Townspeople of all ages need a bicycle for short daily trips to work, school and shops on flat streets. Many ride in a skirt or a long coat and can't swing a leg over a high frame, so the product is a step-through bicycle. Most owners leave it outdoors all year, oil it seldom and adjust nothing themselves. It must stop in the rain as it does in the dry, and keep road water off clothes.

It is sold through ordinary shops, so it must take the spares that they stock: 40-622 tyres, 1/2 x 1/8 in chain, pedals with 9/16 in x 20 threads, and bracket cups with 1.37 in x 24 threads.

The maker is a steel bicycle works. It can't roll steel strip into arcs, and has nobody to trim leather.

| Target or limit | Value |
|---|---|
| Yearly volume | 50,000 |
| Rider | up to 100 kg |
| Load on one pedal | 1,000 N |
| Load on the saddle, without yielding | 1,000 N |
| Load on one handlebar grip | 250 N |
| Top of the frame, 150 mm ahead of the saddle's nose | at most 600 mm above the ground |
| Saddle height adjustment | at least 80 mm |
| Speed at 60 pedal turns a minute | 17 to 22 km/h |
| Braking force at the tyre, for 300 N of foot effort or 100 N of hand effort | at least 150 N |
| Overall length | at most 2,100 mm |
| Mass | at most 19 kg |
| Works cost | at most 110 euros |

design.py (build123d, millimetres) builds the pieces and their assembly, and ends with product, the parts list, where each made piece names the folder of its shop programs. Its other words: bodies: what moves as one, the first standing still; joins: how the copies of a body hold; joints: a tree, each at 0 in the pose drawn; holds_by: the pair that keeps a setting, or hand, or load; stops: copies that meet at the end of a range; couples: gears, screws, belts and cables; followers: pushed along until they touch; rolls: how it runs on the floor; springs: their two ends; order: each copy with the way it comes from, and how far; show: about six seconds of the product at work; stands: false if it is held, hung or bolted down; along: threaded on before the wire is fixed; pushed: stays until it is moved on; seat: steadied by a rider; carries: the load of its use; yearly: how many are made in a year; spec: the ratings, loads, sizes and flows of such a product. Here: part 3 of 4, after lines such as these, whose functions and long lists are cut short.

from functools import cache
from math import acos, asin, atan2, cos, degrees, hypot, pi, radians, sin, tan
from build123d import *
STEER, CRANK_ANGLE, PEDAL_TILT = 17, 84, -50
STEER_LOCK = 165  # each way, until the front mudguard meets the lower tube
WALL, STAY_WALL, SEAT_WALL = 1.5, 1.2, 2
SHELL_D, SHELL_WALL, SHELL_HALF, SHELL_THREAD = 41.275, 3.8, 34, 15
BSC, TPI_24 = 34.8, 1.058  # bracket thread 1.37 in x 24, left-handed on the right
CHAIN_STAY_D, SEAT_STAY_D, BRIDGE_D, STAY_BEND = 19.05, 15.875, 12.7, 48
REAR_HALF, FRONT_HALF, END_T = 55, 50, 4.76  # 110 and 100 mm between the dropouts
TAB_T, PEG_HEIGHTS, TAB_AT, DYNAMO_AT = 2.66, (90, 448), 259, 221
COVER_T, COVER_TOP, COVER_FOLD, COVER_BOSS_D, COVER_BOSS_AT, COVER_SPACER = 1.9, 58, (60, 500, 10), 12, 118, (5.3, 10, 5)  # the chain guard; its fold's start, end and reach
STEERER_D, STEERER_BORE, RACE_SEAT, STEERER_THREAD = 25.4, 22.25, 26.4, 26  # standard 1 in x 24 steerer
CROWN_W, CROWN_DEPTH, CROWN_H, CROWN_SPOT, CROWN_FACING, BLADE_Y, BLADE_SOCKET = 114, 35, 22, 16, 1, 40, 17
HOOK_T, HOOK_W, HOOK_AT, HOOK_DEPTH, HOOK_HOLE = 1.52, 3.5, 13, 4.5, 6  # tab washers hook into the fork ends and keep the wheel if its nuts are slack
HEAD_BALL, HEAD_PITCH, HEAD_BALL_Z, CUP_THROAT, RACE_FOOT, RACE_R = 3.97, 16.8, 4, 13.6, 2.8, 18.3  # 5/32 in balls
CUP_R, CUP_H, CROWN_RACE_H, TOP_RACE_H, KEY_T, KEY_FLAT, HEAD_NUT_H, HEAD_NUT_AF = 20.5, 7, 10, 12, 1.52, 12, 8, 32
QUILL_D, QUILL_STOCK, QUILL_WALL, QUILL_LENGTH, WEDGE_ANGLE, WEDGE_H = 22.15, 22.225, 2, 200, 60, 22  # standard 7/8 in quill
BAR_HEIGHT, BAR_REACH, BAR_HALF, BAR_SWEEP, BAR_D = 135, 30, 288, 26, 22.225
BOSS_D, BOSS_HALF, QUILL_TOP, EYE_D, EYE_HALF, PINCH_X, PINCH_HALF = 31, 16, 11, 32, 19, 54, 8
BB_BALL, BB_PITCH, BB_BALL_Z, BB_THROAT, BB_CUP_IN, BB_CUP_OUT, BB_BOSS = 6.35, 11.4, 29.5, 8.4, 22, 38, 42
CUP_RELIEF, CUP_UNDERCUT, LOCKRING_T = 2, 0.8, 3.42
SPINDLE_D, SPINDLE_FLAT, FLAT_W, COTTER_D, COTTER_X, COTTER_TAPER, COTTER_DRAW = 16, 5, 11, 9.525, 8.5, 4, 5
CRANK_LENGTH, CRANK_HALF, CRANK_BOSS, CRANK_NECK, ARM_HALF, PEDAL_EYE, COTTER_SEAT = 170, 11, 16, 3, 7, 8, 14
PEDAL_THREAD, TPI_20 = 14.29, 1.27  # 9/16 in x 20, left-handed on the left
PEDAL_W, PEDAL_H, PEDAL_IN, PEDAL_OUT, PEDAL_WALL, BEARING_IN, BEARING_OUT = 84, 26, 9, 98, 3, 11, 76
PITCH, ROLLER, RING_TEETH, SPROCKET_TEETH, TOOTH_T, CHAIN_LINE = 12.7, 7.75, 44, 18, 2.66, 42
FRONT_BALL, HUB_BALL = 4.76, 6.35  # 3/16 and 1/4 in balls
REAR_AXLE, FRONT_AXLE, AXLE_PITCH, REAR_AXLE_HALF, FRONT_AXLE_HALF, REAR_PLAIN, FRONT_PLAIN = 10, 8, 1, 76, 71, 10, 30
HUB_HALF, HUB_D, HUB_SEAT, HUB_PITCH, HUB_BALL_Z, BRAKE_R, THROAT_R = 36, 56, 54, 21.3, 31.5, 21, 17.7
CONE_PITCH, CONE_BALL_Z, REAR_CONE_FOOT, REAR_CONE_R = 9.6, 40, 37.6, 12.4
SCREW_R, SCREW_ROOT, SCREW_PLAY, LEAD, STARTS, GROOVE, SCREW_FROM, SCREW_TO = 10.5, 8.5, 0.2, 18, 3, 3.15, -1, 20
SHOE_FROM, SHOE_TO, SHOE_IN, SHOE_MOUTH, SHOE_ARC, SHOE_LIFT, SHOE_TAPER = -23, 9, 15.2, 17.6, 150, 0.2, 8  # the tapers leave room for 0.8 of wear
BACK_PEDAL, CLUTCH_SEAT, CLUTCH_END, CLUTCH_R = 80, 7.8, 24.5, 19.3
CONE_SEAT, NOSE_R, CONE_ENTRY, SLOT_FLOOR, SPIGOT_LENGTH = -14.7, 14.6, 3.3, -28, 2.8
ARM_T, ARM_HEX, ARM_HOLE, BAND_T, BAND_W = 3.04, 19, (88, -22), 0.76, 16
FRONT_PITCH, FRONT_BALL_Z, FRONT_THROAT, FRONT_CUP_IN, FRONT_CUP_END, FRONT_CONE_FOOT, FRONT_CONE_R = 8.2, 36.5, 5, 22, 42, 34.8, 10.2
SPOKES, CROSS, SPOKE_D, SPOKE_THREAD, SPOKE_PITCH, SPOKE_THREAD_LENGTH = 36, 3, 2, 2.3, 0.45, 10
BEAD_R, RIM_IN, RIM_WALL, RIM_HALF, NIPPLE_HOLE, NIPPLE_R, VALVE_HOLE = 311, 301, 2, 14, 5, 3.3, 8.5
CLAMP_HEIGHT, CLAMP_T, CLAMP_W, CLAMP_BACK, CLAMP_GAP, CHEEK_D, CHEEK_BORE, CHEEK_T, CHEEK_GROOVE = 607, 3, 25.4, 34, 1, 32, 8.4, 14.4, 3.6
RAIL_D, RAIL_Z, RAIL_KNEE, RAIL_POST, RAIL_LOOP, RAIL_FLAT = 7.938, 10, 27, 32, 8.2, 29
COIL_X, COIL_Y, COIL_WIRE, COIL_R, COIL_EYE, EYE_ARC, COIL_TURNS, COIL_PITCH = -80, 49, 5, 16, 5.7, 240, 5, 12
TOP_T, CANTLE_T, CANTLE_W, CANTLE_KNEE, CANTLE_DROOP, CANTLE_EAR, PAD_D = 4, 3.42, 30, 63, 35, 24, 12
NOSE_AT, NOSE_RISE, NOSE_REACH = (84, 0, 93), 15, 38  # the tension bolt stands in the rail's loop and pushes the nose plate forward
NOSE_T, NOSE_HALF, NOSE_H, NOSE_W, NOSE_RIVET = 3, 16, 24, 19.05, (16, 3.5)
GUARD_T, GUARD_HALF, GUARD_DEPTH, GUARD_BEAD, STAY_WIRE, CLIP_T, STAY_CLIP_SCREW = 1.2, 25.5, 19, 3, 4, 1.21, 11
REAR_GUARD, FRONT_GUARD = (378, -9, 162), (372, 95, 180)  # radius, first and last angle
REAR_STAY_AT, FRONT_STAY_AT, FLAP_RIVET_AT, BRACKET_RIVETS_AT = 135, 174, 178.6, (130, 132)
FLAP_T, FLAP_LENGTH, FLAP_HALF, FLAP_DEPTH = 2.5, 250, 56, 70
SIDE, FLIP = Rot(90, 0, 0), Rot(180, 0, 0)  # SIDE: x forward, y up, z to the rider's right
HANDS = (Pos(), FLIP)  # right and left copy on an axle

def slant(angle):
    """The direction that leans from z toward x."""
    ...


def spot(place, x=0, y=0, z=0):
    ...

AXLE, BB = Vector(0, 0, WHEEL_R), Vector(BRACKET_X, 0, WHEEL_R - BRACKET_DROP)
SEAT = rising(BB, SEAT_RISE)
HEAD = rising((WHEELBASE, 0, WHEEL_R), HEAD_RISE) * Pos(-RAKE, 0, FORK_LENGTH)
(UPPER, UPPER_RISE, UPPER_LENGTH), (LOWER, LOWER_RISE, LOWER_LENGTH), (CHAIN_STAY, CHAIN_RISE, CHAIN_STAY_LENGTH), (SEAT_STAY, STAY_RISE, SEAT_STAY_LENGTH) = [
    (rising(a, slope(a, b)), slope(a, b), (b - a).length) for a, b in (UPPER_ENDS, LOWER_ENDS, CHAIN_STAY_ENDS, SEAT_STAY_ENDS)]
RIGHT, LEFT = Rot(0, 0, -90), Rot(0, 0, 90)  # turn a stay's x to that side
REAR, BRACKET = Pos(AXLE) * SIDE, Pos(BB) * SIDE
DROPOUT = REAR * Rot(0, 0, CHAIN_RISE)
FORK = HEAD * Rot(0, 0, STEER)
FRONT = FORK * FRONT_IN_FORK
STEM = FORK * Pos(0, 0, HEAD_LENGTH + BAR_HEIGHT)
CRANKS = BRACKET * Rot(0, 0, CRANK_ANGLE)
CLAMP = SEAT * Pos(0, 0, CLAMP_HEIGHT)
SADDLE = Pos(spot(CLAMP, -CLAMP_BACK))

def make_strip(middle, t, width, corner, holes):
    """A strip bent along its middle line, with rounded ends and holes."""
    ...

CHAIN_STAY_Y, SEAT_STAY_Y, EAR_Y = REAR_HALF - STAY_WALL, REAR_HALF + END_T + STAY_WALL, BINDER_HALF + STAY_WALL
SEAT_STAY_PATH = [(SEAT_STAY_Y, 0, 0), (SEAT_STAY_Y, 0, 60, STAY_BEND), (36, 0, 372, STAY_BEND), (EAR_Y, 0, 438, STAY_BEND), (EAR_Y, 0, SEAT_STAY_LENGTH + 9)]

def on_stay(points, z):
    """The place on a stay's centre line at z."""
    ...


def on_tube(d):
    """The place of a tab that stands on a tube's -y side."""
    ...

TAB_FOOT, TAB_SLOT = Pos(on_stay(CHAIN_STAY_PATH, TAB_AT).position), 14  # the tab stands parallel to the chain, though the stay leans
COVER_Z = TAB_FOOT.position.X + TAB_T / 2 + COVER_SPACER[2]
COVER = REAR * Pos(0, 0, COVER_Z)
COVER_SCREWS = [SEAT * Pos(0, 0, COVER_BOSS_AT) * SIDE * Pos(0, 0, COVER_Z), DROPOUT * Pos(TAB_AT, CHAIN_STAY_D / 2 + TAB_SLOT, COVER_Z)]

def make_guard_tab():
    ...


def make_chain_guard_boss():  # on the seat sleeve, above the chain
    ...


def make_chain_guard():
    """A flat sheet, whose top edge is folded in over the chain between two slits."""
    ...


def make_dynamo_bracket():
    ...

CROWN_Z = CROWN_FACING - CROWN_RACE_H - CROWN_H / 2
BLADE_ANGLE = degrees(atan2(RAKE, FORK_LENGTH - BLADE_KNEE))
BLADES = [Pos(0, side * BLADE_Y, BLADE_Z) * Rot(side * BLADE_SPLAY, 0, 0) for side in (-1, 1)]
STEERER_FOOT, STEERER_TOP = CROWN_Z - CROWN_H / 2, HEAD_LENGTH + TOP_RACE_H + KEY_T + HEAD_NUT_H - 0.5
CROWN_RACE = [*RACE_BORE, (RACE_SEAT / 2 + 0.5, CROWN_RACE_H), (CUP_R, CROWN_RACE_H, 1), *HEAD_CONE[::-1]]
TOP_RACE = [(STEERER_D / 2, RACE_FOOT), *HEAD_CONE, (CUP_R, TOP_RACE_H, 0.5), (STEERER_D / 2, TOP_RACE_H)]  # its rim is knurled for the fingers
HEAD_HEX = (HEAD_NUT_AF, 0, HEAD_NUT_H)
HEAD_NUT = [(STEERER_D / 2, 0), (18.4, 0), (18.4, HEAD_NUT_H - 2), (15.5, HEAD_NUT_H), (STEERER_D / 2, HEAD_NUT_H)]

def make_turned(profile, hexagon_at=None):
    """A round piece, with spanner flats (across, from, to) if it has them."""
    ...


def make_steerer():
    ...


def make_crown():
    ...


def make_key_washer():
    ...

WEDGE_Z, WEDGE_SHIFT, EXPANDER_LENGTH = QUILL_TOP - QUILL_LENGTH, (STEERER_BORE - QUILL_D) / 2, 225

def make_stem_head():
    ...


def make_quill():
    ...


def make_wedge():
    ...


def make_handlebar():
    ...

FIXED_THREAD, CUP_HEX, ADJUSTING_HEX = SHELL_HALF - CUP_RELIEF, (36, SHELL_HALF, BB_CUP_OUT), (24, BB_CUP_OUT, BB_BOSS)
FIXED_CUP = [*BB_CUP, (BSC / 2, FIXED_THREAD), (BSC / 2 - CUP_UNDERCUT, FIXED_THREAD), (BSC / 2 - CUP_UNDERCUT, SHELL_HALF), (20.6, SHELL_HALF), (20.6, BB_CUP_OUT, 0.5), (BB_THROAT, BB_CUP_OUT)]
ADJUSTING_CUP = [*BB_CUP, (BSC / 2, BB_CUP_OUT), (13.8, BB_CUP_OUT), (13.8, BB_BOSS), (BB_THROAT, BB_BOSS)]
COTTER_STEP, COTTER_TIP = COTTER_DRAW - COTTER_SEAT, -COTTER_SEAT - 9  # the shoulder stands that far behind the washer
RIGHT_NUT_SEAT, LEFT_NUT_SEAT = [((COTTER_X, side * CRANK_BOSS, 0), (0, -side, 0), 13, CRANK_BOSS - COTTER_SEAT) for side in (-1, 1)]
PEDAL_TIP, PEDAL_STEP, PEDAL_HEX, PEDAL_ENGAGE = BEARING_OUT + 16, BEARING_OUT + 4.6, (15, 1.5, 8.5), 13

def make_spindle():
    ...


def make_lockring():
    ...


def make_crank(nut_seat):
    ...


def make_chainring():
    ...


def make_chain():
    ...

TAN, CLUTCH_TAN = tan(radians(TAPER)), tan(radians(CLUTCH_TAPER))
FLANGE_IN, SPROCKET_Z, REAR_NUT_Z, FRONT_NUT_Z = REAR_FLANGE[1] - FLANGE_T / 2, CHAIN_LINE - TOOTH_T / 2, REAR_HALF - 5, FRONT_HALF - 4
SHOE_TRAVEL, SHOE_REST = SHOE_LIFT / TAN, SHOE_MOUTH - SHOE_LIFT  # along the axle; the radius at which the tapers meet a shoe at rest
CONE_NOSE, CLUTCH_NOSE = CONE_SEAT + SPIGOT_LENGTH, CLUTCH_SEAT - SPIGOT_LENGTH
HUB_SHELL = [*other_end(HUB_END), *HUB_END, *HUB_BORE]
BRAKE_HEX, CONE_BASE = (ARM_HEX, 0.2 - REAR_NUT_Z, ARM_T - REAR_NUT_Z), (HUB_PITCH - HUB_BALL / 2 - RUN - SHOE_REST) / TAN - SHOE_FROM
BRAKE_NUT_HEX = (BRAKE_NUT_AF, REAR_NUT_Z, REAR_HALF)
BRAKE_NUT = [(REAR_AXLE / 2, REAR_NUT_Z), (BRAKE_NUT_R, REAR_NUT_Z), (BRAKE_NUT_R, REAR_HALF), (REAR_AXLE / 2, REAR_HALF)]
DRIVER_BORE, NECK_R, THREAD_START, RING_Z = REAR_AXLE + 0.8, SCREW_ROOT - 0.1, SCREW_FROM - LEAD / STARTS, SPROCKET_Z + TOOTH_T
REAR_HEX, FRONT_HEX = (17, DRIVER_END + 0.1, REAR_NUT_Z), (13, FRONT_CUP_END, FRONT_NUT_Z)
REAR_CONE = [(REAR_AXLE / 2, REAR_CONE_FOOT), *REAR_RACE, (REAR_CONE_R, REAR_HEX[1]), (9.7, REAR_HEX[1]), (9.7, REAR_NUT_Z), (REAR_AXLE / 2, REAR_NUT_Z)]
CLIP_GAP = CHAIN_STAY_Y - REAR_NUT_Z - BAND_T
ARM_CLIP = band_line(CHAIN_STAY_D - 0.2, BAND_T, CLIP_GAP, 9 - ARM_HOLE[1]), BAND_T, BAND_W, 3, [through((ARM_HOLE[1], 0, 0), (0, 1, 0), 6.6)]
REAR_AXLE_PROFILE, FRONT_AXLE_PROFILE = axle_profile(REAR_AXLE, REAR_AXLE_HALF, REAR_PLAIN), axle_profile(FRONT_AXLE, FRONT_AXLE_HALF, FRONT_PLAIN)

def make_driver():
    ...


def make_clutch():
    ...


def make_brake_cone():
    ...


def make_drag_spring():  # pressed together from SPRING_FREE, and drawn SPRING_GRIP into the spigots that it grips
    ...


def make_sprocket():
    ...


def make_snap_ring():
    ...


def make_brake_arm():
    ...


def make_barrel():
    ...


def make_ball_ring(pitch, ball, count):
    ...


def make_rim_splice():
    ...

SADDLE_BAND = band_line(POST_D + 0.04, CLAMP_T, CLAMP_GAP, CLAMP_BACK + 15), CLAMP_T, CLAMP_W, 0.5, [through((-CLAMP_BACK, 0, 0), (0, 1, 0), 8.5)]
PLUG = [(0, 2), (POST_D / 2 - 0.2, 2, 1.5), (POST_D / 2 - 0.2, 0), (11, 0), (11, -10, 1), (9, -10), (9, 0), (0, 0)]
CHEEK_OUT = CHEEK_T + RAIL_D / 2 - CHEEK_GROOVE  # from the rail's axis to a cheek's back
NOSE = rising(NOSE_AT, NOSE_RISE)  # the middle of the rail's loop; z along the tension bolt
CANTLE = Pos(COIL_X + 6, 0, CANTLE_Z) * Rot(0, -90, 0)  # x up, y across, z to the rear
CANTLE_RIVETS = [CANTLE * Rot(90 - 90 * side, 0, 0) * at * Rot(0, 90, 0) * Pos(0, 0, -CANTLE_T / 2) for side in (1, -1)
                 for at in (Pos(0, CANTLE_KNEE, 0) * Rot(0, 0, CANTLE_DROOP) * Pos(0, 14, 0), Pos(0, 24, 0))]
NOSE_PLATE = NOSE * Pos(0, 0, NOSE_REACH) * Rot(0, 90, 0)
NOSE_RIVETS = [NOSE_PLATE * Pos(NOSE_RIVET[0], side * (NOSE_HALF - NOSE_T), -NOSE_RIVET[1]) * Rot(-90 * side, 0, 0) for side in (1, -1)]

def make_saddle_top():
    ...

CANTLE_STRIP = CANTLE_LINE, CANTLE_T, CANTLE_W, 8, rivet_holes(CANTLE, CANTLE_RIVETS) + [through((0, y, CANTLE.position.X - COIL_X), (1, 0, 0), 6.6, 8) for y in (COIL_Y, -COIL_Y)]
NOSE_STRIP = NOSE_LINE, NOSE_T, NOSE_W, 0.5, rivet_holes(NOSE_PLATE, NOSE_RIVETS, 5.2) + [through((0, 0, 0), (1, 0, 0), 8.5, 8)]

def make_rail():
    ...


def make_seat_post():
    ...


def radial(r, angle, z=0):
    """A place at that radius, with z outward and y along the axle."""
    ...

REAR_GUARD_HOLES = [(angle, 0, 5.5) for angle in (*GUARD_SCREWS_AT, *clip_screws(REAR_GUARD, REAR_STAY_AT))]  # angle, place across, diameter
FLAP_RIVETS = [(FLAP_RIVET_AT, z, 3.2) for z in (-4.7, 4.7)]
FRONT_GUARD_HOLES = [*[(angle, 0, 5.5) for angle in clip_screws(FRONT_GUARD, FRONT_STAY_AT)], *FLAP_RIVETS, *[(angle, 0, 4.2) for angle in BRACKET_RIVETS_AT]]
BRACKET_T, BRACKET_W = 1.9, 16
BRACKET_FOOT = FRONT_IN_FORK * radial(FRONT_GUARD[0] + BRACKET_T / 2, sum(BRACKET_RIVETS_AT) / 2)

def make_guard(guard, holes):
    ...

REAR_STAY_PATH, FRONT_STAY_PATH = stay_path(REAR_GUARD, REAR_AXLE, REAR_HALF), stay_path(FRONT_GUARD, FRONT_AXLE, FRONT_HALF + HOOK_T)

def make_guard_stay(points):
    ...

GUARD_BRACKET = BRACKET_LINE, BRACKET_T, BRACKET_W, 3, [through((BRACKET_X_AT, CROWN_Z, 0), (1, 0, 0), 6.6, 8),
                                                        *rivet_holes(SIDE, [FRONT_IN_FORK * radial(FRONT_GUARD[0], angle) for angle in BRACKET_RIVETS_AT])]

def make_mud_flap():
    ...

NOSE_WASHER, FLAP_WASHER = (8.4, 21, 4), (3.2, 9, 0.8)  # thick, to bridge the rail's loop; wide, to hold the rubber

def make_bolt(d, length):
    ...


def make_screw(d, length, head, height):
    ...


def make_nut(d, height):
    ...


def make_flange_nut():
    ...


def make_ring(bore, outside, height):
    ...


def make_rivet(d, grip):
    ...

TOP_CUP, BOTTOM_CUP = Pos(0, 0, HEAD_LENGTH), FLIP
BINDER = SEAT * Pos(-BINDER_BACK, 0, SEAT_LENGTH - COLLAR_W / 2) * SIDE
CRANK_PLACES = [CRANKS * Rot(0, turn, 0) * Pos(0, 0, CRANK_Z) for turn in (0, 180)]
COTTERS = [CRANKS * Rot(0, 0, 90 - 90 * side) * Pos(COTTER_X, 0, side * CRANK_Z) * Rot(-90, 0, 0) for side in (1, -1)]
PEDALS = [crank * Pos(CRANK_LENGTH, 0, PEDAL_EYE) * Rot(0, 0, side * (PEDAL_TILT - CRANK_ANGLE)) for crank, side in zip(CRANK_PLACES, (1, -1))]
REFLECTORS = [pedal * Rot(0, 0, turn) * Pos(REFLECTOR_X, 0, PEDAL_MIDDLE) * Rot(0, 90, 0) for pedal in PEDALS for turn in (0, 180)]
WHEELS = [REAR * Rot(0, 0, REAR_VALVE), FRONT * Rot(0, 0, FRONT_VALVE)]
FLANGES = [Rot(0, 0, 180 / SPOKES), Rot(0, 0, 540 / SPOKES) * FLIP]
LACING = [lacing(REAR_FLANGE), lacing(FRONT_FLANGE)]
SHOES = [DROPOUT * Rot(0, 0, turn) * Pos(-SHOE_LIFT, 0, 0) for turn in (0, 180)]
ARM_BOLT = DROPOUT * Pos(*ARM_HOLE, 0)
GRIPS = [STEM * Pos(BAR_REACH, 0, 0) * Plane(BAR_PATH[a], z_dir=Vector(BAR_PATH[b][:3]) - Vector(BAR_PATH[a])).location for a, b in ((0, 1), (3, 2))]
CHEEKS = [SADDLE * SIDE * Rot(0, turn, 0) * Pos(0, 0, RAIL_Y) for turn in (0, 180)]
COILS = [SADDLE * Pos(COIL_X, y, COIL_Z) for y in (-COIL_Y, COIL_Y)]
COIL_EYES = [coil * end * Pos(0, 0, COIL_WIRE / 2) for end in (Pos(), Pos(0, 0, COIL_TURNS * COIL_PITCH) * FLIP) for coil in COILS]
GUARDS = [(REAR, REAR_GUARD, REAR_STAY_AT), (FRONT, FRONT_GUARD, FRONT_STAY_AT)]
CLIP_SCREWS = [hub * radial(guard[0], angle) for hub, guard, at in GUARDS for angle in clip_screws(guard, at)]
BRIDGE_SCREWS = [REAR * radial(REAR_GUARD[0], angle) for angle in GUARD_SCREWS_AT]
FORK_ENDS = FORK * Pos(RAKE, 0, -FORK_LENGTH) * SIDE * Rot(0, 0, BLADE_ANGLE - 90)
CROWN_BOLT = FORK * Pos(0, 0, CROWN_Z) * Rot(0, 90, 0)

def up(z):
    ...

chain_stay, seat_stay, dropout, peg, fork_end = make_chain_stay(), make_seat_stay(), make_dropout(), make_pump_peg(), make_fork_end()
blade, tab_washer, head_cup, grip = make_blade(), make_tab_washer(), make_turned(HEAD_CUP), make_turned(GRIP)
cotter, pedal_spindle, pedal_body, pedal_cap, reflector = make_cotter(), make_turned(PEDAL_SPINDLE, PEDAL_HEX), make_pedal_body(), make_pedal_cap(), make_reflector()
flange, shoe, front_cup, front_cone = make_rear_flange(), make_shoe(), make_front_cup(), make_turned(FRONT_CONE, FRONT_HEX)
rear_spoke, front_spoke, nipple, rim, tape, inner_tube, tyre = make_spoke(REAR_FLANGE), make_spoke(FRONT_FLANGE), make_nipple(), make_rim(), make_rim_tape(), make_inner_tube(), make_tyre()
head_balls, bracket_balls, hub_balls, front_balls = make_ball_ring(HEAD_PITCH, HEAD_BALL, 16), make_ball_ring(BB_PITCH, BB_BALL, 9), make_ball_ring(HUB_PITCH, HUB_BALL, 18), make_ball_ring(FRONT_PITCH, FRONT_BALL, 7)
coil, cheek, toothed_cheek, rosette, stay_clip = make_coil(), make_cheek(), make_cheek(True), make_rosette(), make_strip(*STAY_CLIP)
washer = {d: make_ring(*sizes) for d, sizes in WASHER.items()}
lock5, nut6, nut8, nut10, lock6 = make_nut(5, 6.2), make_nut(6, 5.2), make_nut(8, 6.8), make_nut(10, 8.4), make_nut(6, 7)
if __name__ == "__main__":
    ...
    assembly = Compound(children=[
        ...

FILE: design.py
        CHAIN_STAY * RIGHT * TAB_FOOT * on_tube(CHAIN_STAY_D) * make_guard_tab(),  # Chain guard tab-1
        SEAT * up(COVER_BOSS_AT) * SIDE * make_chain_guard_boss(),  # Chain guard boss-1
        COVER * make_chain_guard(),  # Chain guard-1
        *[place * up(COVER_T) * make_screw(5, 20, 9.5, 2.75) for place in COVER_SCREWS],  # Chain guard screw
        COVER_SCREWS[1] * up(-COVER_SPACER[2]) * make_ring(*COVER_SPACER),  # Chain guard spacer-1
        COVER_SCREWS[1] * up(-COVER_SPACER[2] - TAB_T) * FLIP * lock5,  # Chain guard nut-1

        SEAT_STAY * LEFT * on_stay(SEAT_STAY_PATH, DYNAMO_AT) * on_tube(SEAT_STAY_D) * make_dynamo_bracket(),  # Dynamo bracket-1
        BINDER * up(EAR_Y + STAY_WALL) * make_screw(8, 45, 14, 4.4),  # Binder bolt-1
        BINDER * FLIP * up(EAR_Y + STAY_WALL) * nut8,  # Binder nut-1

        FORK * make_steerer(),  # Steerer-1
        FORK * up(CROWN_Z) * make_crown(),  # Fork crown-1
        *[FORK * place * blade for place in BLADES],  # Fork blade
        *[FORK_ENDS * up(z) * fork_end for z in (FRONT_HALF, -FRONT_HALF - END_T)],  # Fork end

        *[HEAD * end * head_cup for end in (TOP_CUP, BOTTOM_CUP)],  # Head cup
        *[HEAD * end * up(HEAD_BALL_Z) * head_balls for end in (TOP_CUP, BOTTOM_CUP)],  # Head ball ring
        FORK * BOTTOM_CUP * make_turned(CROWN_RACE),  # Crown race-1
        FORK * TOP_CUP * make_turned(TOP_RACE),  # Top race-1
        FORK * TOP_CUP * up(TOP_RACE_H) * make_key_washer(),  # Key washer-1
        FORK * TOP_CUP * up(TOP_RACE_H + KEY_T) * make_turned(HEAD_NUT, HEAD_HEX),  # Head locknut-1
        STEM * make_stem_head(),  # Stem head-1
        STEM * up(WEDGE_Z) * make_quill(),  # Quill-1
        STEM * Pos(WEDGE_SHIFT, 0, WEDGE_Z + WEDGE_SHIFT * tan(radians(WEDGE_ANGLE))) * make_wedge(),  # Stem wedge-1
        STEM * up(BOSS_HALF) * make_bolt(8, EXPANDER_LENGTH),  # Expander bolt-1
        STEM * Pos(PINCH_X, 0, -PINCH_HALF) * FLIP * make_bolt(8, 25),  # Pinch bolt-1
        STEM * Pos(PINCH_X, 0, PINCH_HALF) * nut8,  # Pinch nut-1
        STEM * Pos(BAR_REACH, 0, 0) * make_handlebar(),  # Handlebar-1
        *[place * grip for place in GRIPS],  # Grip

        BRACKET * make_turned(FIXED_CUP, CUP_HEX),  # Fixed cup-1
        BRACKET * FLIP * make_turned(ADJUSTING_CUP, ADJUSTING_HEX),  # Adjusting cup-1
        BRACKET * FLIP * up(SHELL_HALF) * make_lockring(),  # Lockring-1
        *[BRACKET * hand * up(BB_BALL_Z) * bracket_balls for hand in HANDS],  # Bracket ball ring

        CRANKS * Rot(0, 0, COTTER_TAPER) * make_spindle(),  # Spindle-1
        CRANK_PLACES[0] * make_crank(RIGHT_NUT_SEAT),  # Right crank-1
        CRANK_PLACES[1] * make_crank(LEFT_NUT_SEAT),  # Left crank-1
        CRANKS * up(CHAIN_LINE) * make_chainring(),  # Chainring-1
        *[place * cotter for place in COTTERS],  # Cotter
        *[place * FLIP * up(COTTER_SEAT) * washer[6] for place in COTTERS],  # Cotter washer
        *[place * FLIP * up(COTTER_SEAT + 1.6) * nut6 for place in COTTERS],  # Cotter nut
        PEDALS[0] * pedal_spindle,  # Right pedal spindle-1
        PEDALS[1] * pedal_spindle,  # Left pedal spindle-1
        *[place * pedal_body for place in PEDALS],  # Pedal body
        *[place * up(BEARING_IN) * make_ring(12, 14.9, 5) for place in PEDALS],  # Pedal bearing inner ring
        *[place * up(BEARING_IN) * make_ring(15, 21, 5) for place in PEDALS],  # Pedal bearing outer ring
        *[place * up(BEARING_OUT) * make_ring(8, 10.6, 5) for place in PEDALS],  # End bearing inner ring
        *[place * up(BEARING_OUT) * make_ring(10.7, 16, 5) for place in PEDALS],  # End bearing outer ring
        *[place * up(BEARING_OUT + 5) * make_ring(6.4, 10, 1.6) for place in PEDALS],  # Pedal washer
        *[place * up(BEARING_OUT + 6.6) * lock6 for place in PEDALS],  # Pedal nut
        *[place * up(PEDAL_OUT) * pedal_cap for place in PEDALS],  # Pedal cap
        *[place * reflector for place in REFLECTORS],  # Reflector
        REAR * up(CHAIN_LINE) * make_chain(),  # Chain-1

        REAR * make_turned(REAR_AXLE_PROFILE),  # Rear axle-1
        DROPOUT * make_brake_cone(),  # Brake cone-1
        DROPOUT * up(-REAR_NUT_Z) * make_brake_arm(),  # Brake arm-1
        *[place * shoe for place in SHOES],  # Brake shoe
        REAR * up(CONE_SEAT) * make_drag_spring(),  # Drag spring-1
        REAR * make_clutch(),  # Clutch cone-1
        REAR * make_driver(),  # Driver-1
        REAR * make_turned(HUB_SHELL),  # Hub shell-1
        *[WHEELS[0] * place * up(FLANGE_IN) * flange for place in FLANGES],  # Hub flange
        *[REAR * hand * up(HUB_BALL_Z) * hub_balls for hand in HANDS],  # Hub ball ring
        REAR * up(CONE_BALL_Z) * make_ball_ring(CONE_PITCH, HUB_BALL, 9),  # Driver ball ring-1
        REAR * make_turned(REAR_CONE, REAR_HEX),  # Rear cone-1
        REAR * up(REAR_NUT_Z) * make_nut(10, 5),  # Rear locknut-1
        REAR * FLIP * make_turned(BRAKE_NUT, BRAKE_NUT_HEX),  # Brake locknut-1
        REAR * up(SPROCKET_Z) * make_sprocket(),  # Sprocket-1
        REAR * up(RING_Z) * make_snap_ring(),  # Snap ring-1
        *[REAR * hand * up(REAR_HALF + END_T + STAY_WIRE) * washer[10] for hand in HANDS],  # Rear washer
        *[REAR * hand * up(REAR_HALF + END_T + STAY_WIRE + 2) * nut10 for hand in HANDS],  # Rear axle nut
        CHAIN_STAY * Pos(0, CHAIN_STAY_Y, ARM_HOLE[0]) * Rot(0, 0, 180) * make_strip(*ARM_CLIP),  # Arm clip-1
        ARM_BOLT * FLIP * up(CHAIN_STAY_Y - 3) * make_ring(6.4, 12, 6),  # Arm spacer-1
        ARM_BOLT * FLIP * up(CHAIN_STAY_Y + CLIP_GAP + BAND_T) * make_bolt(6, 20),  # Arm bolt-1
        ARM_BOLT * up(ARM_T - REAR_NUT_Z) * lock6,  # Arm nut-1

        FRONT * make_turned(FRONT_AXLE_PROFILE),  # Front axle-1
        FRONT * make_barrel(),  # Front barrel-1
        *[WHEELS[1] * place * front_cup for place in FLANGES],  # Front cup
        *[FRONT * hand * up(FRONT_BALL_Z) * front_balls for hand in HANDS],  # Front ball ring
        *[FRONT * hand * front_cone for hand in HANDS],  # Front cone
        *[FRONT * hand * up(FRONT_NUT_Z) * make_nut(8, 4) for hand in HANDS],  # Front locknut
        *[FORK_ENDS * hand * up(FRONT_HALF + END_T) * tab_washer for hand in HANDS],  # Tab washer
        *[FRONT * hand * up(FRONT_HALF + END_T + HOOK_T + STAY_WIRE) * washer[8] for hand in HANDS],  # Front washer
        *[FRONT * hand * up(FRONT_HALF + END_T + HOOK_T + STAY_WIRE + 1.6) * nut8 for hand in HANDS],  # Front axle nut

        *[WHEELS[0] * elbow * rear_spoke for elbow, _ in LACING[0]],  # Rear spoke
        *[WHEELS[1] * elbow * front_spoke for elbow, _ in LACING[1]],  # Front spoke
        *[wheel * seat * nipple for wheel, places in zip(WHEELS, LACING) for _, seat in places],  # Nipple
        *[wheel * rim for wheel in WHEELS],  # Rim
        *[wheel * radial(RIM_IN + RIM_WALL, 180) * make_rim_splice() for wheel in WHEELS],  # Rim splice
        *[wheel * tape for wheel in WHEELS],  # Rim tape
        *[wheel * inner_tube for wheel in WHEELS],  # Inner tube
        *[wheel * tyre for wheel in WHEELS],  # Tyre

        CLAMP * up(CLAMP_W / 2 + 1) * make_seat_post(),  # Seat post-1
        CLAMP * up(CLAMP_W / 2 + 1) * make_turned(PLUG),  # Post plug-1
        CLAMP * make_strip(*SADDLE_BAND),  # Saddle band-1
        *[CLAMP * Pos(-CLAMP_BACK, 0, 0) * SIDE * hand * up(CLAMP_GAP + CLAMP_T) * rosette for hand in HANDS],  # Clamp rosette
        *[place * toothed_cheek for place in CHEEKS],  # Toothed cheek
        *[place * Rot(0, 180, 0) * cheek for place in CHEEKS],  # Clamp cheek
        *[place * up(CHEEK_OUT) * washer[8] for place in CHEEKS],  # Saddle washer
        CHEEKS[1] * up(CHEEK_OUT + 1.6) * make_bolt(8, 90),  # Saddle bolt-1
        CHEEKS[0] * up(CHEEK_OUT + 1.6) * nut8,  # Saddle nut-1
        SADDLE * make_rail(),  # Saddle rail-1
        *[place * coil for place in COILS],  # Saddle coil
        *[place * up(-COIL_WIRE - 0.4 * RAIL_D) * FLIP * make_bolt(6, 16) for place in COIL_EYES[:2]],  # Coil bolt
        *[place * up(-COIL_WIRE - CANTLE_T) * FLIP * make_screw(6, 16, 10.5, 3.3) for place in COIL_EYES[2:]],  # Cantle screw
        *[place * make_flange_nut() for place in COIL_EYES],  # Coil nut
        SADDLE * CANTLE * make_strip(*CANTLE_STRIP),  # Cantle-1
        SADDLE * NOSE_PLATE * make_strip(*NOSE_STRIP),  # Nose plate-1
        *[SADDLE * NOSE * hand * up(RAIL_D / 2) * make_ring(*NOSE_WASHER) for hand in HANDS],  # Nose washer
        SADDLE * NOSE * up(NOSE_REACH) * make_bolt(8, 70),  # Nose bolt-1
        *[SADDLE * NOSE * place * nut8 for place in (up(NOSE_REACH - NOSE_T) * FLIP, *[hand * up(RAIL_D / 2 + NOSE_WASHER[2]) for hand in HANDS])],  # Nose nut
        SADDLE * make_saddle_top(),  # Saddle top-1
        *[SADDLE * place * FLIP * make_rivet(4, 10.5) for place in CANTLE_RIVETS],  # Cantle rivet
        *[SADDLE * place * FLIP * make_rivet(5, 9) for place in NOSE_RIVETS],  # Nose rivet

        REAR * make_guard(REAR_GUARD, REAR_GUARD_HOLES),  # Rear mudguard-1
        FRONT * make_guard(FRONT_GUARD, FRONT_GUARD_HOLES),  # Front mudguard-1
        REAR * Rot(0, 0, REAR_STAY_AT) * make_guard_stay(REAR_STAY_PATH),  # Rear guard stay-1
        FRONT * Rot(0, 0, FRONT_STAY_AT) * FLIP * make_guard_stay(FRONT_STAY_PATH),  # Front guard stay-1
        *[hub * Rot(0, 0, at) * Pos(guard[0] - GUARD_T, 0, 0) * stay_clip for hub, guard, at in GUARDS],  # Stay clip
        *[place * FLIP * up(GUARD_T + CLIP_T + 0.05) * make_screw(5, 10, 9.5, 3.7) for place in CLIP_SCREWS],  # Clip screw
        *[place * lock5 for place in CLIP_SCREWS],  # Clip nut
        *[place * FLIP * up(GUARD_T + 0.03) * make_screw(5, 25, 9.5, 3.7) for place in BRIDGE_SCREWS],  # Bridge screw
        *[place * up(BRIDGE_D) * lock5 for place in BRIDGE_SCREWS],  # Bridge nut

        FORK * SIDE * make_strip(*GUARD_BRACKET),  # Guard bracket-1
        *[FRONT * radial(FRONT_GUARD[0] + BRACKET_T + 0.08, angle) * make_rivet(4, 3.2) for angle in BRACKET_RIVETS_AT],  # Bracket rivet
        CROWN_BOLT * up(CROWN_SPOT + 1.6) * make_bolt(6, 45),  # Crown bolt-1
        *[CROWN_BOLT * hand * up(CROWN_SPOT) * washer[6] for hand in HANDS],  # Crown washer
        CROWN_BOLT * FLIP * up(CROWN_SPOT + 1.6 + BRACKET_T) * lock6,  # Crown nut-1
        FRONT * Rot(0, 0, FRONT_GUARD[2]) * Pos(FRONT_GUARD[0] - GUARD_T, 0, 0) * make_mud_flap(),  # Mud flap-1
        *[FRONT * radial(FRONT_GUARD[0] - GUARD_T - FLAP_T, angle, z) * FLIP * make_ring(*FLAP_WASHER) for angle, z, _ in FLAP_RIVETS],  # Flap washer
        *[FRONT * radial(FRONT_GUARD[0], angle, z) * make_rivet(3, 4.5) for angle, z, _ in FLAP_RIVETS],  # Flap rivet
    ])

# ---- Product ----

TUBE, SHEET, CASE, C45, ALLOY, SOFT = "structural steel S355", "steel DC01", "case-hardening steel 16MnCr5", "steel C45", "alloy steel 42CrMo4", "mild steel S235"
RED, BLUE, ZINC, BLACK = "#d01f22 paint", "#7aa8dc paint", "zinc steel", "blackened steel"


def thread(male, d, pitch, start, end):
    return {"male": male, "d": d, "pitch": pitch, "from": start if isinstance(start, tuple) else (0, 0, start), "to": end if isinstance(end, tuple) else (0, 0, end)}


def made(material, finish, *names, **more):
    return {name: {"folder": name.lower().replace(" ", "_"), "material": material, "finish": finish, **more} for name in names}


def bought(what, *names, **more):
    return {name: {"bought": what, **more} for name in names}


def each(name, *numbers):
    return [f"{name}-{n}" for n in numbers or (1, 2)]


def one(*names):
    return [f"{name}-1" for name in names]


def way(place, x=0, y=0, z=0):
    return [round(v, 5) for v in (spot(place, x, y, z) - place.position).normalized()]


def put(copies, toward=None, travel=60, **more):
    return {"put": [copies] if isinstance(copies, str) else copies, **({"from": toward, "travel": travel} if toward else {}), **more}


def group(name, *steps):
    return {"group": name, "steps": list(steps)}


def hinge(name, on, moves, place, **more):
    return {"name": name, "type": "hinge", "on": on, "moves": moves, "at": place.position, "axis": way(place, z=-1), **more}


def lace(n, spoke):
    """The steps that build wheel n round its hub."""
    steps = [put(f"@rim {n}", way(WHEELS[n - 1], z=1), 120)]
    for k, (elbow, seat) in enumerate(LACING[n - 1], 1):
        steps += [put(f"{spoke}-{k}", way(WHEELS[n - 1] * elbow, z=-1), 20), put(f"Nipple-{k + SPOKES * (n - 1)}", way(WHEELS[n - 1] * seat, z=1), 30)]
    return steps + [put(f"Rim tape-{n}", in_place="opened"), put(f"Inner tube-{n}", in_place="opened"), put(f"Tyre-{n}", in_place="opened")]


def pedal(n, spindle):
    out, back = way(PEDALS[n - 1], z=1), way(PEDALS[n - 1], z=-1)
    return group(f"pedal {n}", put(f"Pedal body-{n}"),
                 put([f"Pedal bearing inner ring-{n}", f"Pedal bearing outer ring-{n}"], back), put([f"End bearing inner ring-{n}", f"End bearing outer ring-{n}"], out),
                 put(spindle, back, 110), put(f"Pedal washer-{n}", out), put(f"Pedal nut-{n}", out), put(f"Pedal cap-{n}", out),
                 *[put(f"Reflector-{k}", way(REFLECTORS[k - 1], z=1)) for k in (2 * n - 1, 2 * n)])


R, L, AXIS_UP, AXIS_DOWN, FRONT_R, FRONT_L = [0, -1, 0], [0, 1, 0], way(HEAD, z=1), way(HEAD, z=-1), way(FRONT, z=1), way(FRONT, z=-1)

FASTENERS = {
    "ISO7380 M8x45": ["Binder bolt"], "ISO7380 M5x20": ["Chain guard screw"], "ISO7380 M6x16": ["Cantle screw"], "ISO7045 M5x10": ["Clip screw"], "ISO7045 M5x25": ["Bridge screw"],
    "ISO4017 M8x70": ["Nose bolt"], "ISO4017 M8x90": ["Saddle bolt"],
    "ISO4017 M6x16": ["Coil bolt"], "ISO4017 M6x20": ["Arm bolt"],
    "ISO4032 M8": ["Binder nut", "Saddle nut", "Nose nut"],
    "ISO7040 M6": ["Pedal nut", "Arm nut"], "ISO7040 M5": ["Clip nut", "Bridge nut", "Chain guard nut"],
    "ISO4035 M10x1": ["Rear locknut"], "ISO4032 M10x1": ["Rear axle nut"], "ISO4035 M8x1": ["Front locknut"], "ISO4032 M8x1": ["Front axle nut"],
    "ISO7089 M8": ["Front washer", "Saddle washer"], "ISO7089 M10": ["Rear washer"],
    "spacer washer 6.4 x 10 x 1.6": ["Pedal washer"], "spacer 6.4 x 12 x 6": ["Arm spacer"], "spacer 5.3 x 10 x 5": ["Chain guard spacer"], "thick washer 8.4 x 21, DIN 7349": ["Nose washer"], "wide washer 3.2 x 9, ISO 7093": ["Flap washer"],
    "RIVET 4x10.5": ["Cantle rivet"], "RIVET 5x9": ["Nose rivet"], "RIVET 4x3.2": ["Bracket rivet"], "RIVET 3x4.5": ["Flap rivet"],
}
# Fasteners that lie on chrome in the rain are stainless (A2-70), and go in greased
STAINLESS = {"ISO4017 M8x25": ["Pinch bolt"], "ISO4032 M8": ["Pinch nut"], "ISO4032 M6": ["Cotter nut"], "ISO7089 M6": ["Cotter washer", "Crown washer"],
             "ISO4017 M6x45": ["Crown bolt"], "ISO7040 M6": ["Crown nut"]}
SPOKE_NUMBERS = range(1, SPOKES + 1)

product = {
    "name": "Step-through roadster bicycle",
    "yearly": 50000,
    "pieces": {
        # The threads of the fixed cup and its side of the shell, and of the left crank and pedal spindle, are cut left-handed; the list names no hand
        **made(TUBE, RED, "Seat tube", "Seat sleeve", "Head tube", "Upper tube", "Lower tube", "Seat lug", "Upper head lug", "Lower head lug", "Chain stay", "Seat stay",
               "Chain stay bridge", "Seat stay bridge", "Dropout", "Seat collar", "Binder boss", "Pump peg", "Chain guard tab", "Dynamo bracket"),
        **made(TUBE, RED, "Bracket shell", threads=[thread(False, BSC, TPI_24, side * SHELL_HALF, side * (SHELL_HALF - SHELL_THREAD)) for side in (1, -1)]),
        **made("aluminium 6063-T6", RED, "Rear mudguard", "Front mudguard"),
        **made("aluminium 5052-H32", RED, "Chain guard"),
        **made(TUBE, RED, "Chain guard boss", threads=[thread(False, 5, 0.8, COVER_Z, COVER_Z - 20)]),
        **made(TUBE, BLUE, "Fork end"),
        **made(ALLOY, BLUE, "Steerer", threads=[thread(True, STEERER_D, TPI_24, STEERER_TOP, STEERER_TOP - STEERER_THREAD)]),
        **made(TUBE, "chrome", "Fork crown", "Stem head", "Quill", "Front barrel", "Chainring"),
        **made(TUBE, "#1d2a3a paint", "Handlebar"),
        **made(CASE, "chrome", "Head cup", "Crown race", "Front cup", "Hub shell"),
        **made(CASE, "chrome", "Top race", threads=[thread(False, STEERER_D, TPI_24, RACE_FOOT, TOP_RACE_H)]),
        **made("cold-heading steel C10C", "chrome", "Head locknut", threads=[thread(False, STEERER_D, TPI_24, 0, HEAD_NUT_H)]),
        **made(SHEET, ZINC, "Key washer", "Stay clip", "Guard bracket"),
        **made(TUBE, ZINC, "Arm clip", flexible=True),
        **made(C45, ZINC, "Brake arm"),
        **made(TUBE, ZINC, "Seat post", "Saddle band", "Tab washer"),
        **made(SOFT, ZINC, "Stem wedge"),
        **made(SOFT, "chrome", "Hub flange"),
        **made(SOFT, ZINC, "Lockring", threads=[thread(False, BSC, TPI_24, 0, LOCKRING_T)]),
        **made(CASE, BLACK, "Fixed cup", threads=[thread(True, BSC, TPI_24, BB_CUP_IN, FIXED_THREAD)]),
        **made(CASE, BLACK, "Adjusting cup", threads=[thread(True, BSC, TPI_24, BB_CUP_IN, BB_CUP_OUT)]),
        **made(CASE, BLACK, "Spindle", "Driver", "Clutch cone", "Sprocket"),
        **made(CASE, ZINC, "Brake cone", threads=[thread(False, REAR_AXLE, AXLE_PITCH, BRAKE_HEX[1], CONE_NOSE)]),
        **made("bolt steel 23MnB4", ZINC, "Brake locknut", threads=[thread(False, REAR_AXLE, AXLE_PITCH, REAR_NUT_Z, REAR_HALF)]),
        **made(CASE, BLACK, "Rear cone", threads=[thread(False, REAR_AXLE, AXLE_PITCH, REAR_CONE_FOOT, REAR_NUT_Z)]),
        **made(CASE, BLACK, "Front cone", threads=[thread(False, FRONT_AXLE, AXLE_PITCH, FRONT_CONE_FOOT, FRONT_NUT_Z)]),
        **made("bolt steel 23MnB4", BLACK, "Rear axle", threads=[thread(True, REAR_AXLE, AXLE_PITCH, side * REAR_AXLE_HALF, side * REAR_PLAIN) for side in (1, -1)]),
        **made("bolt steel 23MnB4", BLACK, "Front axle", threads=[thread(True, FRONT_AXLE, AXLE_PITCH, side * FRONT_AXLE_HALF, side * FRONT_PLAIN) for side in (1, -1)]),
        **made(C45, "chrome", "Right crank", "Left crank", threads=[thread(False, PEDAL_THREAD, TPI_20, (CRANK_LENGTH, 0, PEDAL_EYE), (CRANK_LENGTH, 0, -PEDAL_EYE))]),
        **made("bolt steel 23MnB4", "chrome", "Cotter", threads=[thread(True, 6, 1, COTTER_TIP, COTTER_STEP - 1)]),
        **made("bolt steel 23MnB4", ZINC, "Right pedal spindle", "Left pedal spindle", threads=[thread(True, PEDAL_THREAD, TPI_20, -PEDAL_ENGAGE, 0), thread(True, 6, 1, PEDAL_TIP, PEDAL_STEP + 1)]),
        **made("PP-GF30", "#33373a plastic", "Pedal body"),
        **made("PP", "#33373a plastic", "Pedal cap"),
        **made("rubber EPDM", "black rubber", "Grip"),
        **made("TPU", "black rubber", "Saddle top"),
        **made("rubber EPDM", "#565c5a rubber", "Mud flap"),
        **made("sintered steel", "steel", "Brake shoe"),
        **made("sintered steel", ZINC, "Clamp cheek", "Toothed cheek", "Clamp rosette"),
        **made("spring steel", "steel", "Drag spring"),
        **made("spring steel", ZINC, "Saddle coil"),
        **made(ALLOY, ZINC, "Saddle rail"),
        **made(TUBE, "black paint", "Cantle", "Nose plate"),
        **made("stainless steel 304", "stainless steel", "Rear spoke", "Front spoke", flexible=True),  # hard-drawn wire
        **made(SOFT, ZINC, "Rear guard stay", "Front guard stay", flexible=True),  # drawn wire, plated like the washers and clips that lie on it
        **made("aluminium 6063-T6", "aluminium", "Rim"),
        **made("aluminium 5052-H32", "aluminium", "Rim splice"),
        **bought("swaged fork blade 25.4 x 1.5, round, raked, for 28 in wheels", "Fork blade", finish=BLUE, material=TUBE),
        **bought("tyre 40-622, wire bead", "Tyre", finish="#3c4345 rubber", material="rubber", grams=680),
        **bought("inner tube 40-622 with Schrader valve", "Inner tube", finish="black rubber", material="rubber", grams=170),
        **bought("rim tape 622 x 14", "Rim tape", finish="black rubber", material="rubber", grams=20),
        **bought("spoke nipple 2 x 13, nickel-plated brass", "Nipple", finish="nickel", material="brass C360", grams=1, threads=[thread(False, SPOKE_THREAD, SPOKE_PITCH, 0.4, -8.5)]),
        **bought("roller chain 1/2 x 1/8 in, 112 links", "Chain", finish="#8a6238 paint", material=C45, grams=400),
        **bought("caged ball ring, 16 balls 5/32 in", "Head ball ring", finish="steel", material="bearing steel 100Cr6"),
        **bought("caged ball ring, 9 balls 1/4 in", "Bracket ball ring", finish="steel", material="bearing steel 100Cr6"),
        **bought("caged ball ring, 18 balls 1/4 in", "Hub ball ring", finish="steel", material="bearing steel 100Cr6"),
        **bought("caged ball ring, 9 balls 1/4 in, for a hub cone", "Driver ball ring", finish="steel", material="bearing steel 100Cr6"),
        **bought("caged ball ring, 7 balls 3/16 in", "Front ball ring", finish="steel", material="bearing steel 100Cr6"),
        **bought("sprocket circlip 35", "Snap ring", finish=BLACK, material="spring steel", flexible=True),
        **bought("pedal reflector 60 x 14", "Reflector", finish="#d9761a plastic", material="acrylic", grams=4),
        **bought("ball bearing 6801-2RS, 12 x 21 x 5", "Pedal bearing inner ring", "Pedal bearing outer ring", finish="steel", material="bearing steel 100Cr6"),
        **bought("BEARING 688", "End bearing inner ring", "End bearing outer ring"),
        **bought("stem expander bolt M8 x 225", "Expander bolt", finish="chrome", material="bolt steel 23MnB4", threads=[thread(True, 8, 1.25, 40 - EXPANDER_LENGTH, -EXPANDER_LENGTH)]),
        **bought("serrated flange nut M6, DIN 6923", "Coil nut", finish=ZINC, threads=[thread(False, 6, 1, 0, 6)]),
        **bought("tube plug 25.4 x 2", "Post plug", finish="black rubber", material="TPE", grams=2),
        **{name: {"bought": size, "finish": ZINC} for size, names in FASTENERS.items() for name in names},
        **{name: {"bought": size, "finish": "stainless steel", "material": "stainless steel 304"} for size, names in STAINLESS.items() for name in names},
    },
    "bodies": {
        "frame": one("Seat tube"),
        "fork": one("Steerer", "Fork crown", "Crown race", "Top race", "Key washer", "Head locknut", "Stem head", "Quill", "Stem wedge", "Expander bolt", "Pinch bolt", "Pinch nut", "Handlebar",
                    "Front axle", "Front mudguard", "Front guard stay", "Guard bracket", "Crown bolt", "Crown nut", "Mud flap")
        + [copy for name in ("Fork blade", "Fork end", "Tab washer", "Grip", "Front ball ring", "Front cone", "Front locknut", "Front washer", "Front axle nut", "Bracket rivet",
                             "Crown washer", "Flap washer", "Flap rivet") for copy in each(name)] + ["Stay clip-2", *each("Clip screw", 3, 4), *each("Clip nut", 3, 4)],
        "front wheel": ["Front barrel-1", *each("Front cup"), *each("Front spoke", *SPOKE_NUMBERS), *each("Nipple", *[SPOKES + k for k in SPOKE_NUMBERS]),
                        "Rim-2", "Rim splice-2", "Rim tape-2", "Inner tube-2", "Tyre-2"],
        "rear wheel": [*one("Hub shell", "Rim", "Rim splice", "Rim tape", "Inner tube", "Tyre"), *each("Hub flange"), *each("Rear spoke", *SPOKE_NUMBERS), *each("Nipple", *SPOKE_NUMBERS)],
        "driver": one("Driver", "Sprocket", "Snap ring"),
        "clutch": one("Clutch cone"),
        **{f"shoe {n}": [f"Brake shoe-{n}"] for n in (1, 2)},
        "cranks": one("Spindle", "Right crank", "Left crank", "Chainring", "Right pedal spindle", "Left pedal spindle")
        + [copy for name in ("Cotter", "Cotter washer", "Cotter nut", "Pedal bearing inner ring", "End bearing inner ring", "Pedal washer", "Pedal nut") for copy in each(name)],
        **{f"{side} pedal": [f"{name}-{n}" for name in ("Pedal body", "Pedal bearing outer ring", "End bearing outer ring", "Pedal cap")] + each("Reflector", 2 * n - 1, 2 * n)
           for n, side in ((1, "right"), (2, "left"))},
    },
    "joins": [
        # MIG welded, the rims by TIG. The lugs are welded to head tube and sleeve while they are bare, before any tube is brazed into them
        *[[f"{a}-1", f"{b}-1", "weld"] for a, b in (("Seat tube", "Bracket shell"), ("Lower tube", "Bracket shell"), ("Lower tube", "Seat tube"), ("Seat lug", "Seat sleeve"), ("Upper head lug", "Head tube"),
                                                   ("Lower head lug", "Head tube"), ("Chain guard tab", "Chain stay"), ("Chain guard boss", "Seat sleeve"), ("Chainring", "Right crank"))],
        *[[f"{a}-{n}", f"{b}-{m or n}", "weld"] for n in (1, 2) for a, b, m in (("Chain stay", "Bracket shell", 1), ("Chain stay", "Dropout", 0), ("Seat stay", "Dropout", 0), ("Chain stay", "Chain stay bridge", 1),
                                                                               ("Seat stay", "Seat stay bridge", 1), ("Binder boss", "Seat collar", 1), ("Fork blade", "Fork end", 0),
                                                                               ("Rim splice", "Rim", 0))],
        ["Dynamo bracket-1", "Seat stay-2", "weld"],
        *[[flange, "Hub shell-1", "braze"] for flange in each("Hub flange")],  # with copper, before the shell is hardened
        # Brazed by torch
        *[[f"{a}-1", f"{b}-1", "solder"] for a, b in (("Seat sleeve", "Seat tube"), ("Seat collar", "Seat tube"), ("Upper tube", "Seat lug"), ("Upper tube", "Upper head lug"), ("Lower tube", "Lower head lug"),
                                                     ("Upper tube", "Head tube"), ("Lower tube", "Head tube"), ("Upper tube", "Seat sleeve"), ("Steerer", "Fork crown"), ("Quill", "Stem head"))],
        *[[f"{a}-{n}", f"{b}-1", "solder"] for n in (1, 2) for a, b in (("Fork blade", "Fork crown"), ("Pump peg", "Seat tube"))],
        ["Crown race-1", "Steerer-1", "press"], ["Post plug-1", "Seat post-1", "press"],
        *[[f"{a}-{n}", f"{b}-{m or n}", "press"] for n in (1, 2) for a, b, m in (("Head cup", "Head tube", 1), ("Front cup", "Front barrel", 1), ("Grip", "Handlebar", 1),
                                                                                ("Pedal bearing outer ring", "Pedal body", 0), ("End bearing outer ring", "Pedal body", 0))],
        *[[f"Reflector-{k}", f"Pedal body-{(k + 1) // 2}", "snap"] for k in (1, 2, 3, 4)],
        ["Stem wedge-1", "Steerer-1", "clamp"],  # an expander: the bolt draws the wedge up the quill's slant, and both press outward
        ["Handlebar-1", "Stem head-1", "clamp"], ["Seat post-1", "Seat tube-1", "clamp"], ["Saddle band-1", "Seat post-1", "clamp"], ["Arm clip-1", "Chain stay-2", "clamp"],
        ["Snap ring-1", "Driver-1", "snap"], ["Pedal cap-1", "Pedal body-1", "snap"], ["Pedal cap-2", "Pedal body-2", "snap"],
    ],
    "joints": [
        # Settings made with a spanner stand as drawn: the saddle goes 60 up and 45 down and tilts by one tooth at a time, the stem goes 10 up and 35 down,
        # the handlebar turns in its eye, the nose bolt stretches the saddle's top by 15, and the rear axle slides 11 each way to tension the chain.
        # The saddle's coils give 12 under the rider
        {"name": "steering", "type": "hinge", "on": "frame", "moves": "fork", "at": HEAD.position, "axis": AXIS_UP, "range": [-STEER_LOCK - STEER, STEER_LOCK - STEER], "holds_by": "hand"},
        hinge("front wheel", "fork", "front wheel", FRONT),
        hinge("rear wheel", "frame", "rear wheel", REAR),
        hinge("driver", "frame", "driver", REAR),
        hinge("cranks", "frame", "cranks", BRACKET),
        *[{**hinge(f"{side} pedal", "cranks", f"{side} pedal", place), "axis": L} for side, place in zip(("right", "left"), PEDALS)],
        {"name": "back-pedal", "type": "screw", "on": "driver", "moves": "clutch", "at": AXLE, "axis": L, "pitch": LEAD, "range": [0, BACK_PEDAL]},
        *[{"name": f"shoe {n}", "type": "slide", "on": "frame", "moves": f"shoe {n}", "at": place.position, "axis": way(place, TAN, 0, -1), "range": [0, round(hypot(SHOE_TRAVEL, SHOE_LIFT), 1)]}
          for n, place in enumerate(SHOES, 1)],
    ],
    "stops": [{"joint": "back-pedal", "at": 0, "between": ["Clutch cone-1", "Hub shell-1"]}, {"joint": "back-pedal", "at": BACK_PEDAL, "between": ["Brake shoe-1", "Hub shell-1"]}],
    "couples": [
        {"follows": "driver", "drive": "cranks", "between": ["Sprocket-1", "Chainring-1"], "belt": "Chain-1"},
        # The clutch grips only while the rider pedals forward; when the pedals stop it unscrews and the wheel coasts
        {"follows": "rear wheel", "drive": "driver", "ratio": 1, "between": ["Hub shell-1", "Clutch cone-1"], "friction": True},
    ],
    "followers": [{"joint": f"shoe {n}", "between": [f"Brake shoe-{n}", "Clutch cone-1"], "pushed": True} for n in (1, 2)],
    "springs": [{"copy": "Drag spring-1", "from": ["frame", spot(REAR, z=CONE_SEAT)], "to": ["clutch", spot(REAR, z=CLUTCH_SEAT)]}],
    "rolls": {"along": [1, 0, 0], "wheels": [["front wheel", "Tyre-2"], ["rear wheel", "Tyre-1"]], "driven_by": "rear wheel"},
    "order": [
        group("fork", put("Fork crown-1"), put("Steerer-1", AXIS_UP), *[put(f"Fork blade-{n}", way(FORK * place, z=-1)) for n, place in enumerate(BLADES, 1)],
              put(each("Fork end"), way(FORK, *-slant(-BLADE_ANGLE))), put("Crown race-1", AXIS_UP, 200), put("Head ball ring-2", AXIS_UP, 200)),
        group("collar", put("Seat collar-1"), put(each("Binder boss"), way(SEAT, -1))),
        group("seat lug", put("Seat sleeve-1"), put("Seat lug-1", way(UPPER, z=1)), put("Chain guard boss-1", R)),
        group("right crank", put("Right crank-1"), put("Chainring-1", L)),

        group("stem", put("Stem head-1"), put("Quill-1", AXIS_DOWN), put("Expander bolt-1", AXIS_UP, 240), put("Stem wedge-1", AXIS_DOWN),
              put("Handlebar-1", along="Stem head-1"), put("Pinch bolt-1", AXIS_DOWN), put("Pinch nut-1", AXIS_UP), *[put(f"Grip-{n}", way(place, z=-1), 120) for n, place in enumerate(GRIPS, 1)]),
        *[group(f"rim {n}", put(f"Rim-{n}"), put(f"Rim splice-{n}", way(wheel, -1), 30)) for n, wheel in enumerate(WHEELS, 1)],
        group("hub shell", put("Hub shell-1"), put("Hub flange-1", R), put("Hub flange-2", L)),
        group("rear wheel", put("Rear axle-1"), put("Brake cone-1", L, 70), put("Brake arm-1", L), put("Brake locknut-1", L), put("Hub ball ring-2", R, 120), put("Drag spring-1", R, 120),
              *[put(f"Brake shoe-{n}", way(place, 1)) for n, place in enumerate(SHOES, 1)], put("Clutch cone-1", R, 90), put("@hub shell", R, 120), put("Hub ball ring-1", R),
              put("Driver-1", R, 90, lead=LEAD, at=AXLE), put("Driver ball ring-1", R), put("Rear cone-1", R), put("Rear locknut-1", R), *lace(1, "Rear spoke"), put("Sprocket-1", R), put("Snap ring-1", R)),
        group("front wheel", put("Front barrel-1"), put("Front cup-1", FRONT_R), put("Front cup-2", FRONT_L), put("Front axle-1", FRONT_R, 130),
              *[put(f"{name}-{n}", side) for n, side in ((1, FRONT_R), (2, FRONT_L)) for name in ("Front ball ring", "Front cone", "Front locknut")], *lace(2, "Front spoke")),
        pedal(1, "Right pedal spindle-1"), pedal(2, "Left pedal spindle-1"),
        group("nose", put("Nose bolt-1"), *[put(copy, way(NOSE, z=-1), 80) for copy in ("Nose plate-1", *each("Nose nut"), "Nose washer-1")]),
        group("saddle", put("Saddle rail-1"), put(each("Saddle coil"), [0, 0, 1]),
              *[put(f"Coil nut-{n}", way(place, 1), 40, turn={"at": spot(place, y=-7.1), "axis": way(place, 1), "angle": 7}) for n, place in enumerate(COIL_EYES, 1)],
              put(each("Coil bolt"), [0, 0, -1]), put("Cantle-1", [0, 0, 1]), put(each("Cantle screw"), [0, 0, 1]), put("@nose", way(NOSE, z=1)),
              put("Nose washer-2", way(NOSE, z=-1), 30), put("Nose nut-3", way(NOSE, z=-1), 30), put("Saddle top-1", [0, 0, 1], 110),
              *[put(f"{name}-{n}", way(place, z=1), 20) for name, places in (("Cantle rivet", CANTLE_RIVETS), ("Nose rivet", NOSE_RIVETS)) for n, place in enumerate(places, 1)],
              *[put(f"{name}-{n}", path=[[0, side * inward, 0], [0, 0, -60]]) for name, inward in (("Toothed cheek", 4), ("Clamp rosette", 1.4)) for n, side in ((1, 1), (2, -1))],
              put("Saddle band-1", path=[spot(SEAT, CHEEK_D) - BB, spot(SEAT, z=-80) - BB]), put("Clamp cheek-1", R), put("Clamp cheek-2", L),
              put("Saddle washer-1", R), put("Saddle washer-2", L), put("Saddle bolt-1", L, 110), put("Saddle nut-1", R)),
        *[group(name, put(guard), put(stay, way(hub * Rot(0, 0, at), -1), 40), put(f"Stay clip-{n}", way(hub * Rot(0, 0, at), -1)),
                *[put(f"{part}-{k}", way(CLIP_SCREWS[k - 1], z=z), 30) for k in (2 * n - 1, 2 * n) for part, z in (("Clip screw", -1), ("Clip nut", 1))], *more)
          for n, (name, guard, stay, more), (hub, _, at) in zip((1, 2), (("rear guard", "Rear mudguard-1", "Rear guard stay-1", []), ("front guard", "Front mudguard-1", "Front guard stay-1", [
              put("Guard bracket-1", way(FORK * BRACKET_FOOT, z=1)), put(each("Bracket rivet"), way(FORK * BRACKET_FOOT, z=1), 20), put("Mud flap-1", way(FRONT, y=-1)),
              put(each("Flap washer"), way(FRONT, 1), 20), put(each("Flap rivet"), way(FRONT, -1), 20)])), GUARDS)],

        put("Head tube-1"), put("Upper head lug-1", way(UPPER, z=-1)), put("Lower head lug-1", way(LOWER, z=-1)),
        put("Upper tube-1", way(UPPER, z=-1)), put("Lower tube-1", way(LOWER, z=-1)), put("@seat lug", way(UPPER, z=-1)), put("Seat tube-1", way(SEAT, z=1), 180), put("Bracket shell-1", R),
        put("@collar", way(SEAT, z=1)), put(each("Pump peg"), way(SEAT, -1)),
        put(each("Chain stay"), way(CHAIN_STAY, z=-1)), put("Chain stay bridge-1", way(CHAIN_STAY, z=-1), 400), put("Chain guard tab-1", way(CHAIN_STAY, -1)),
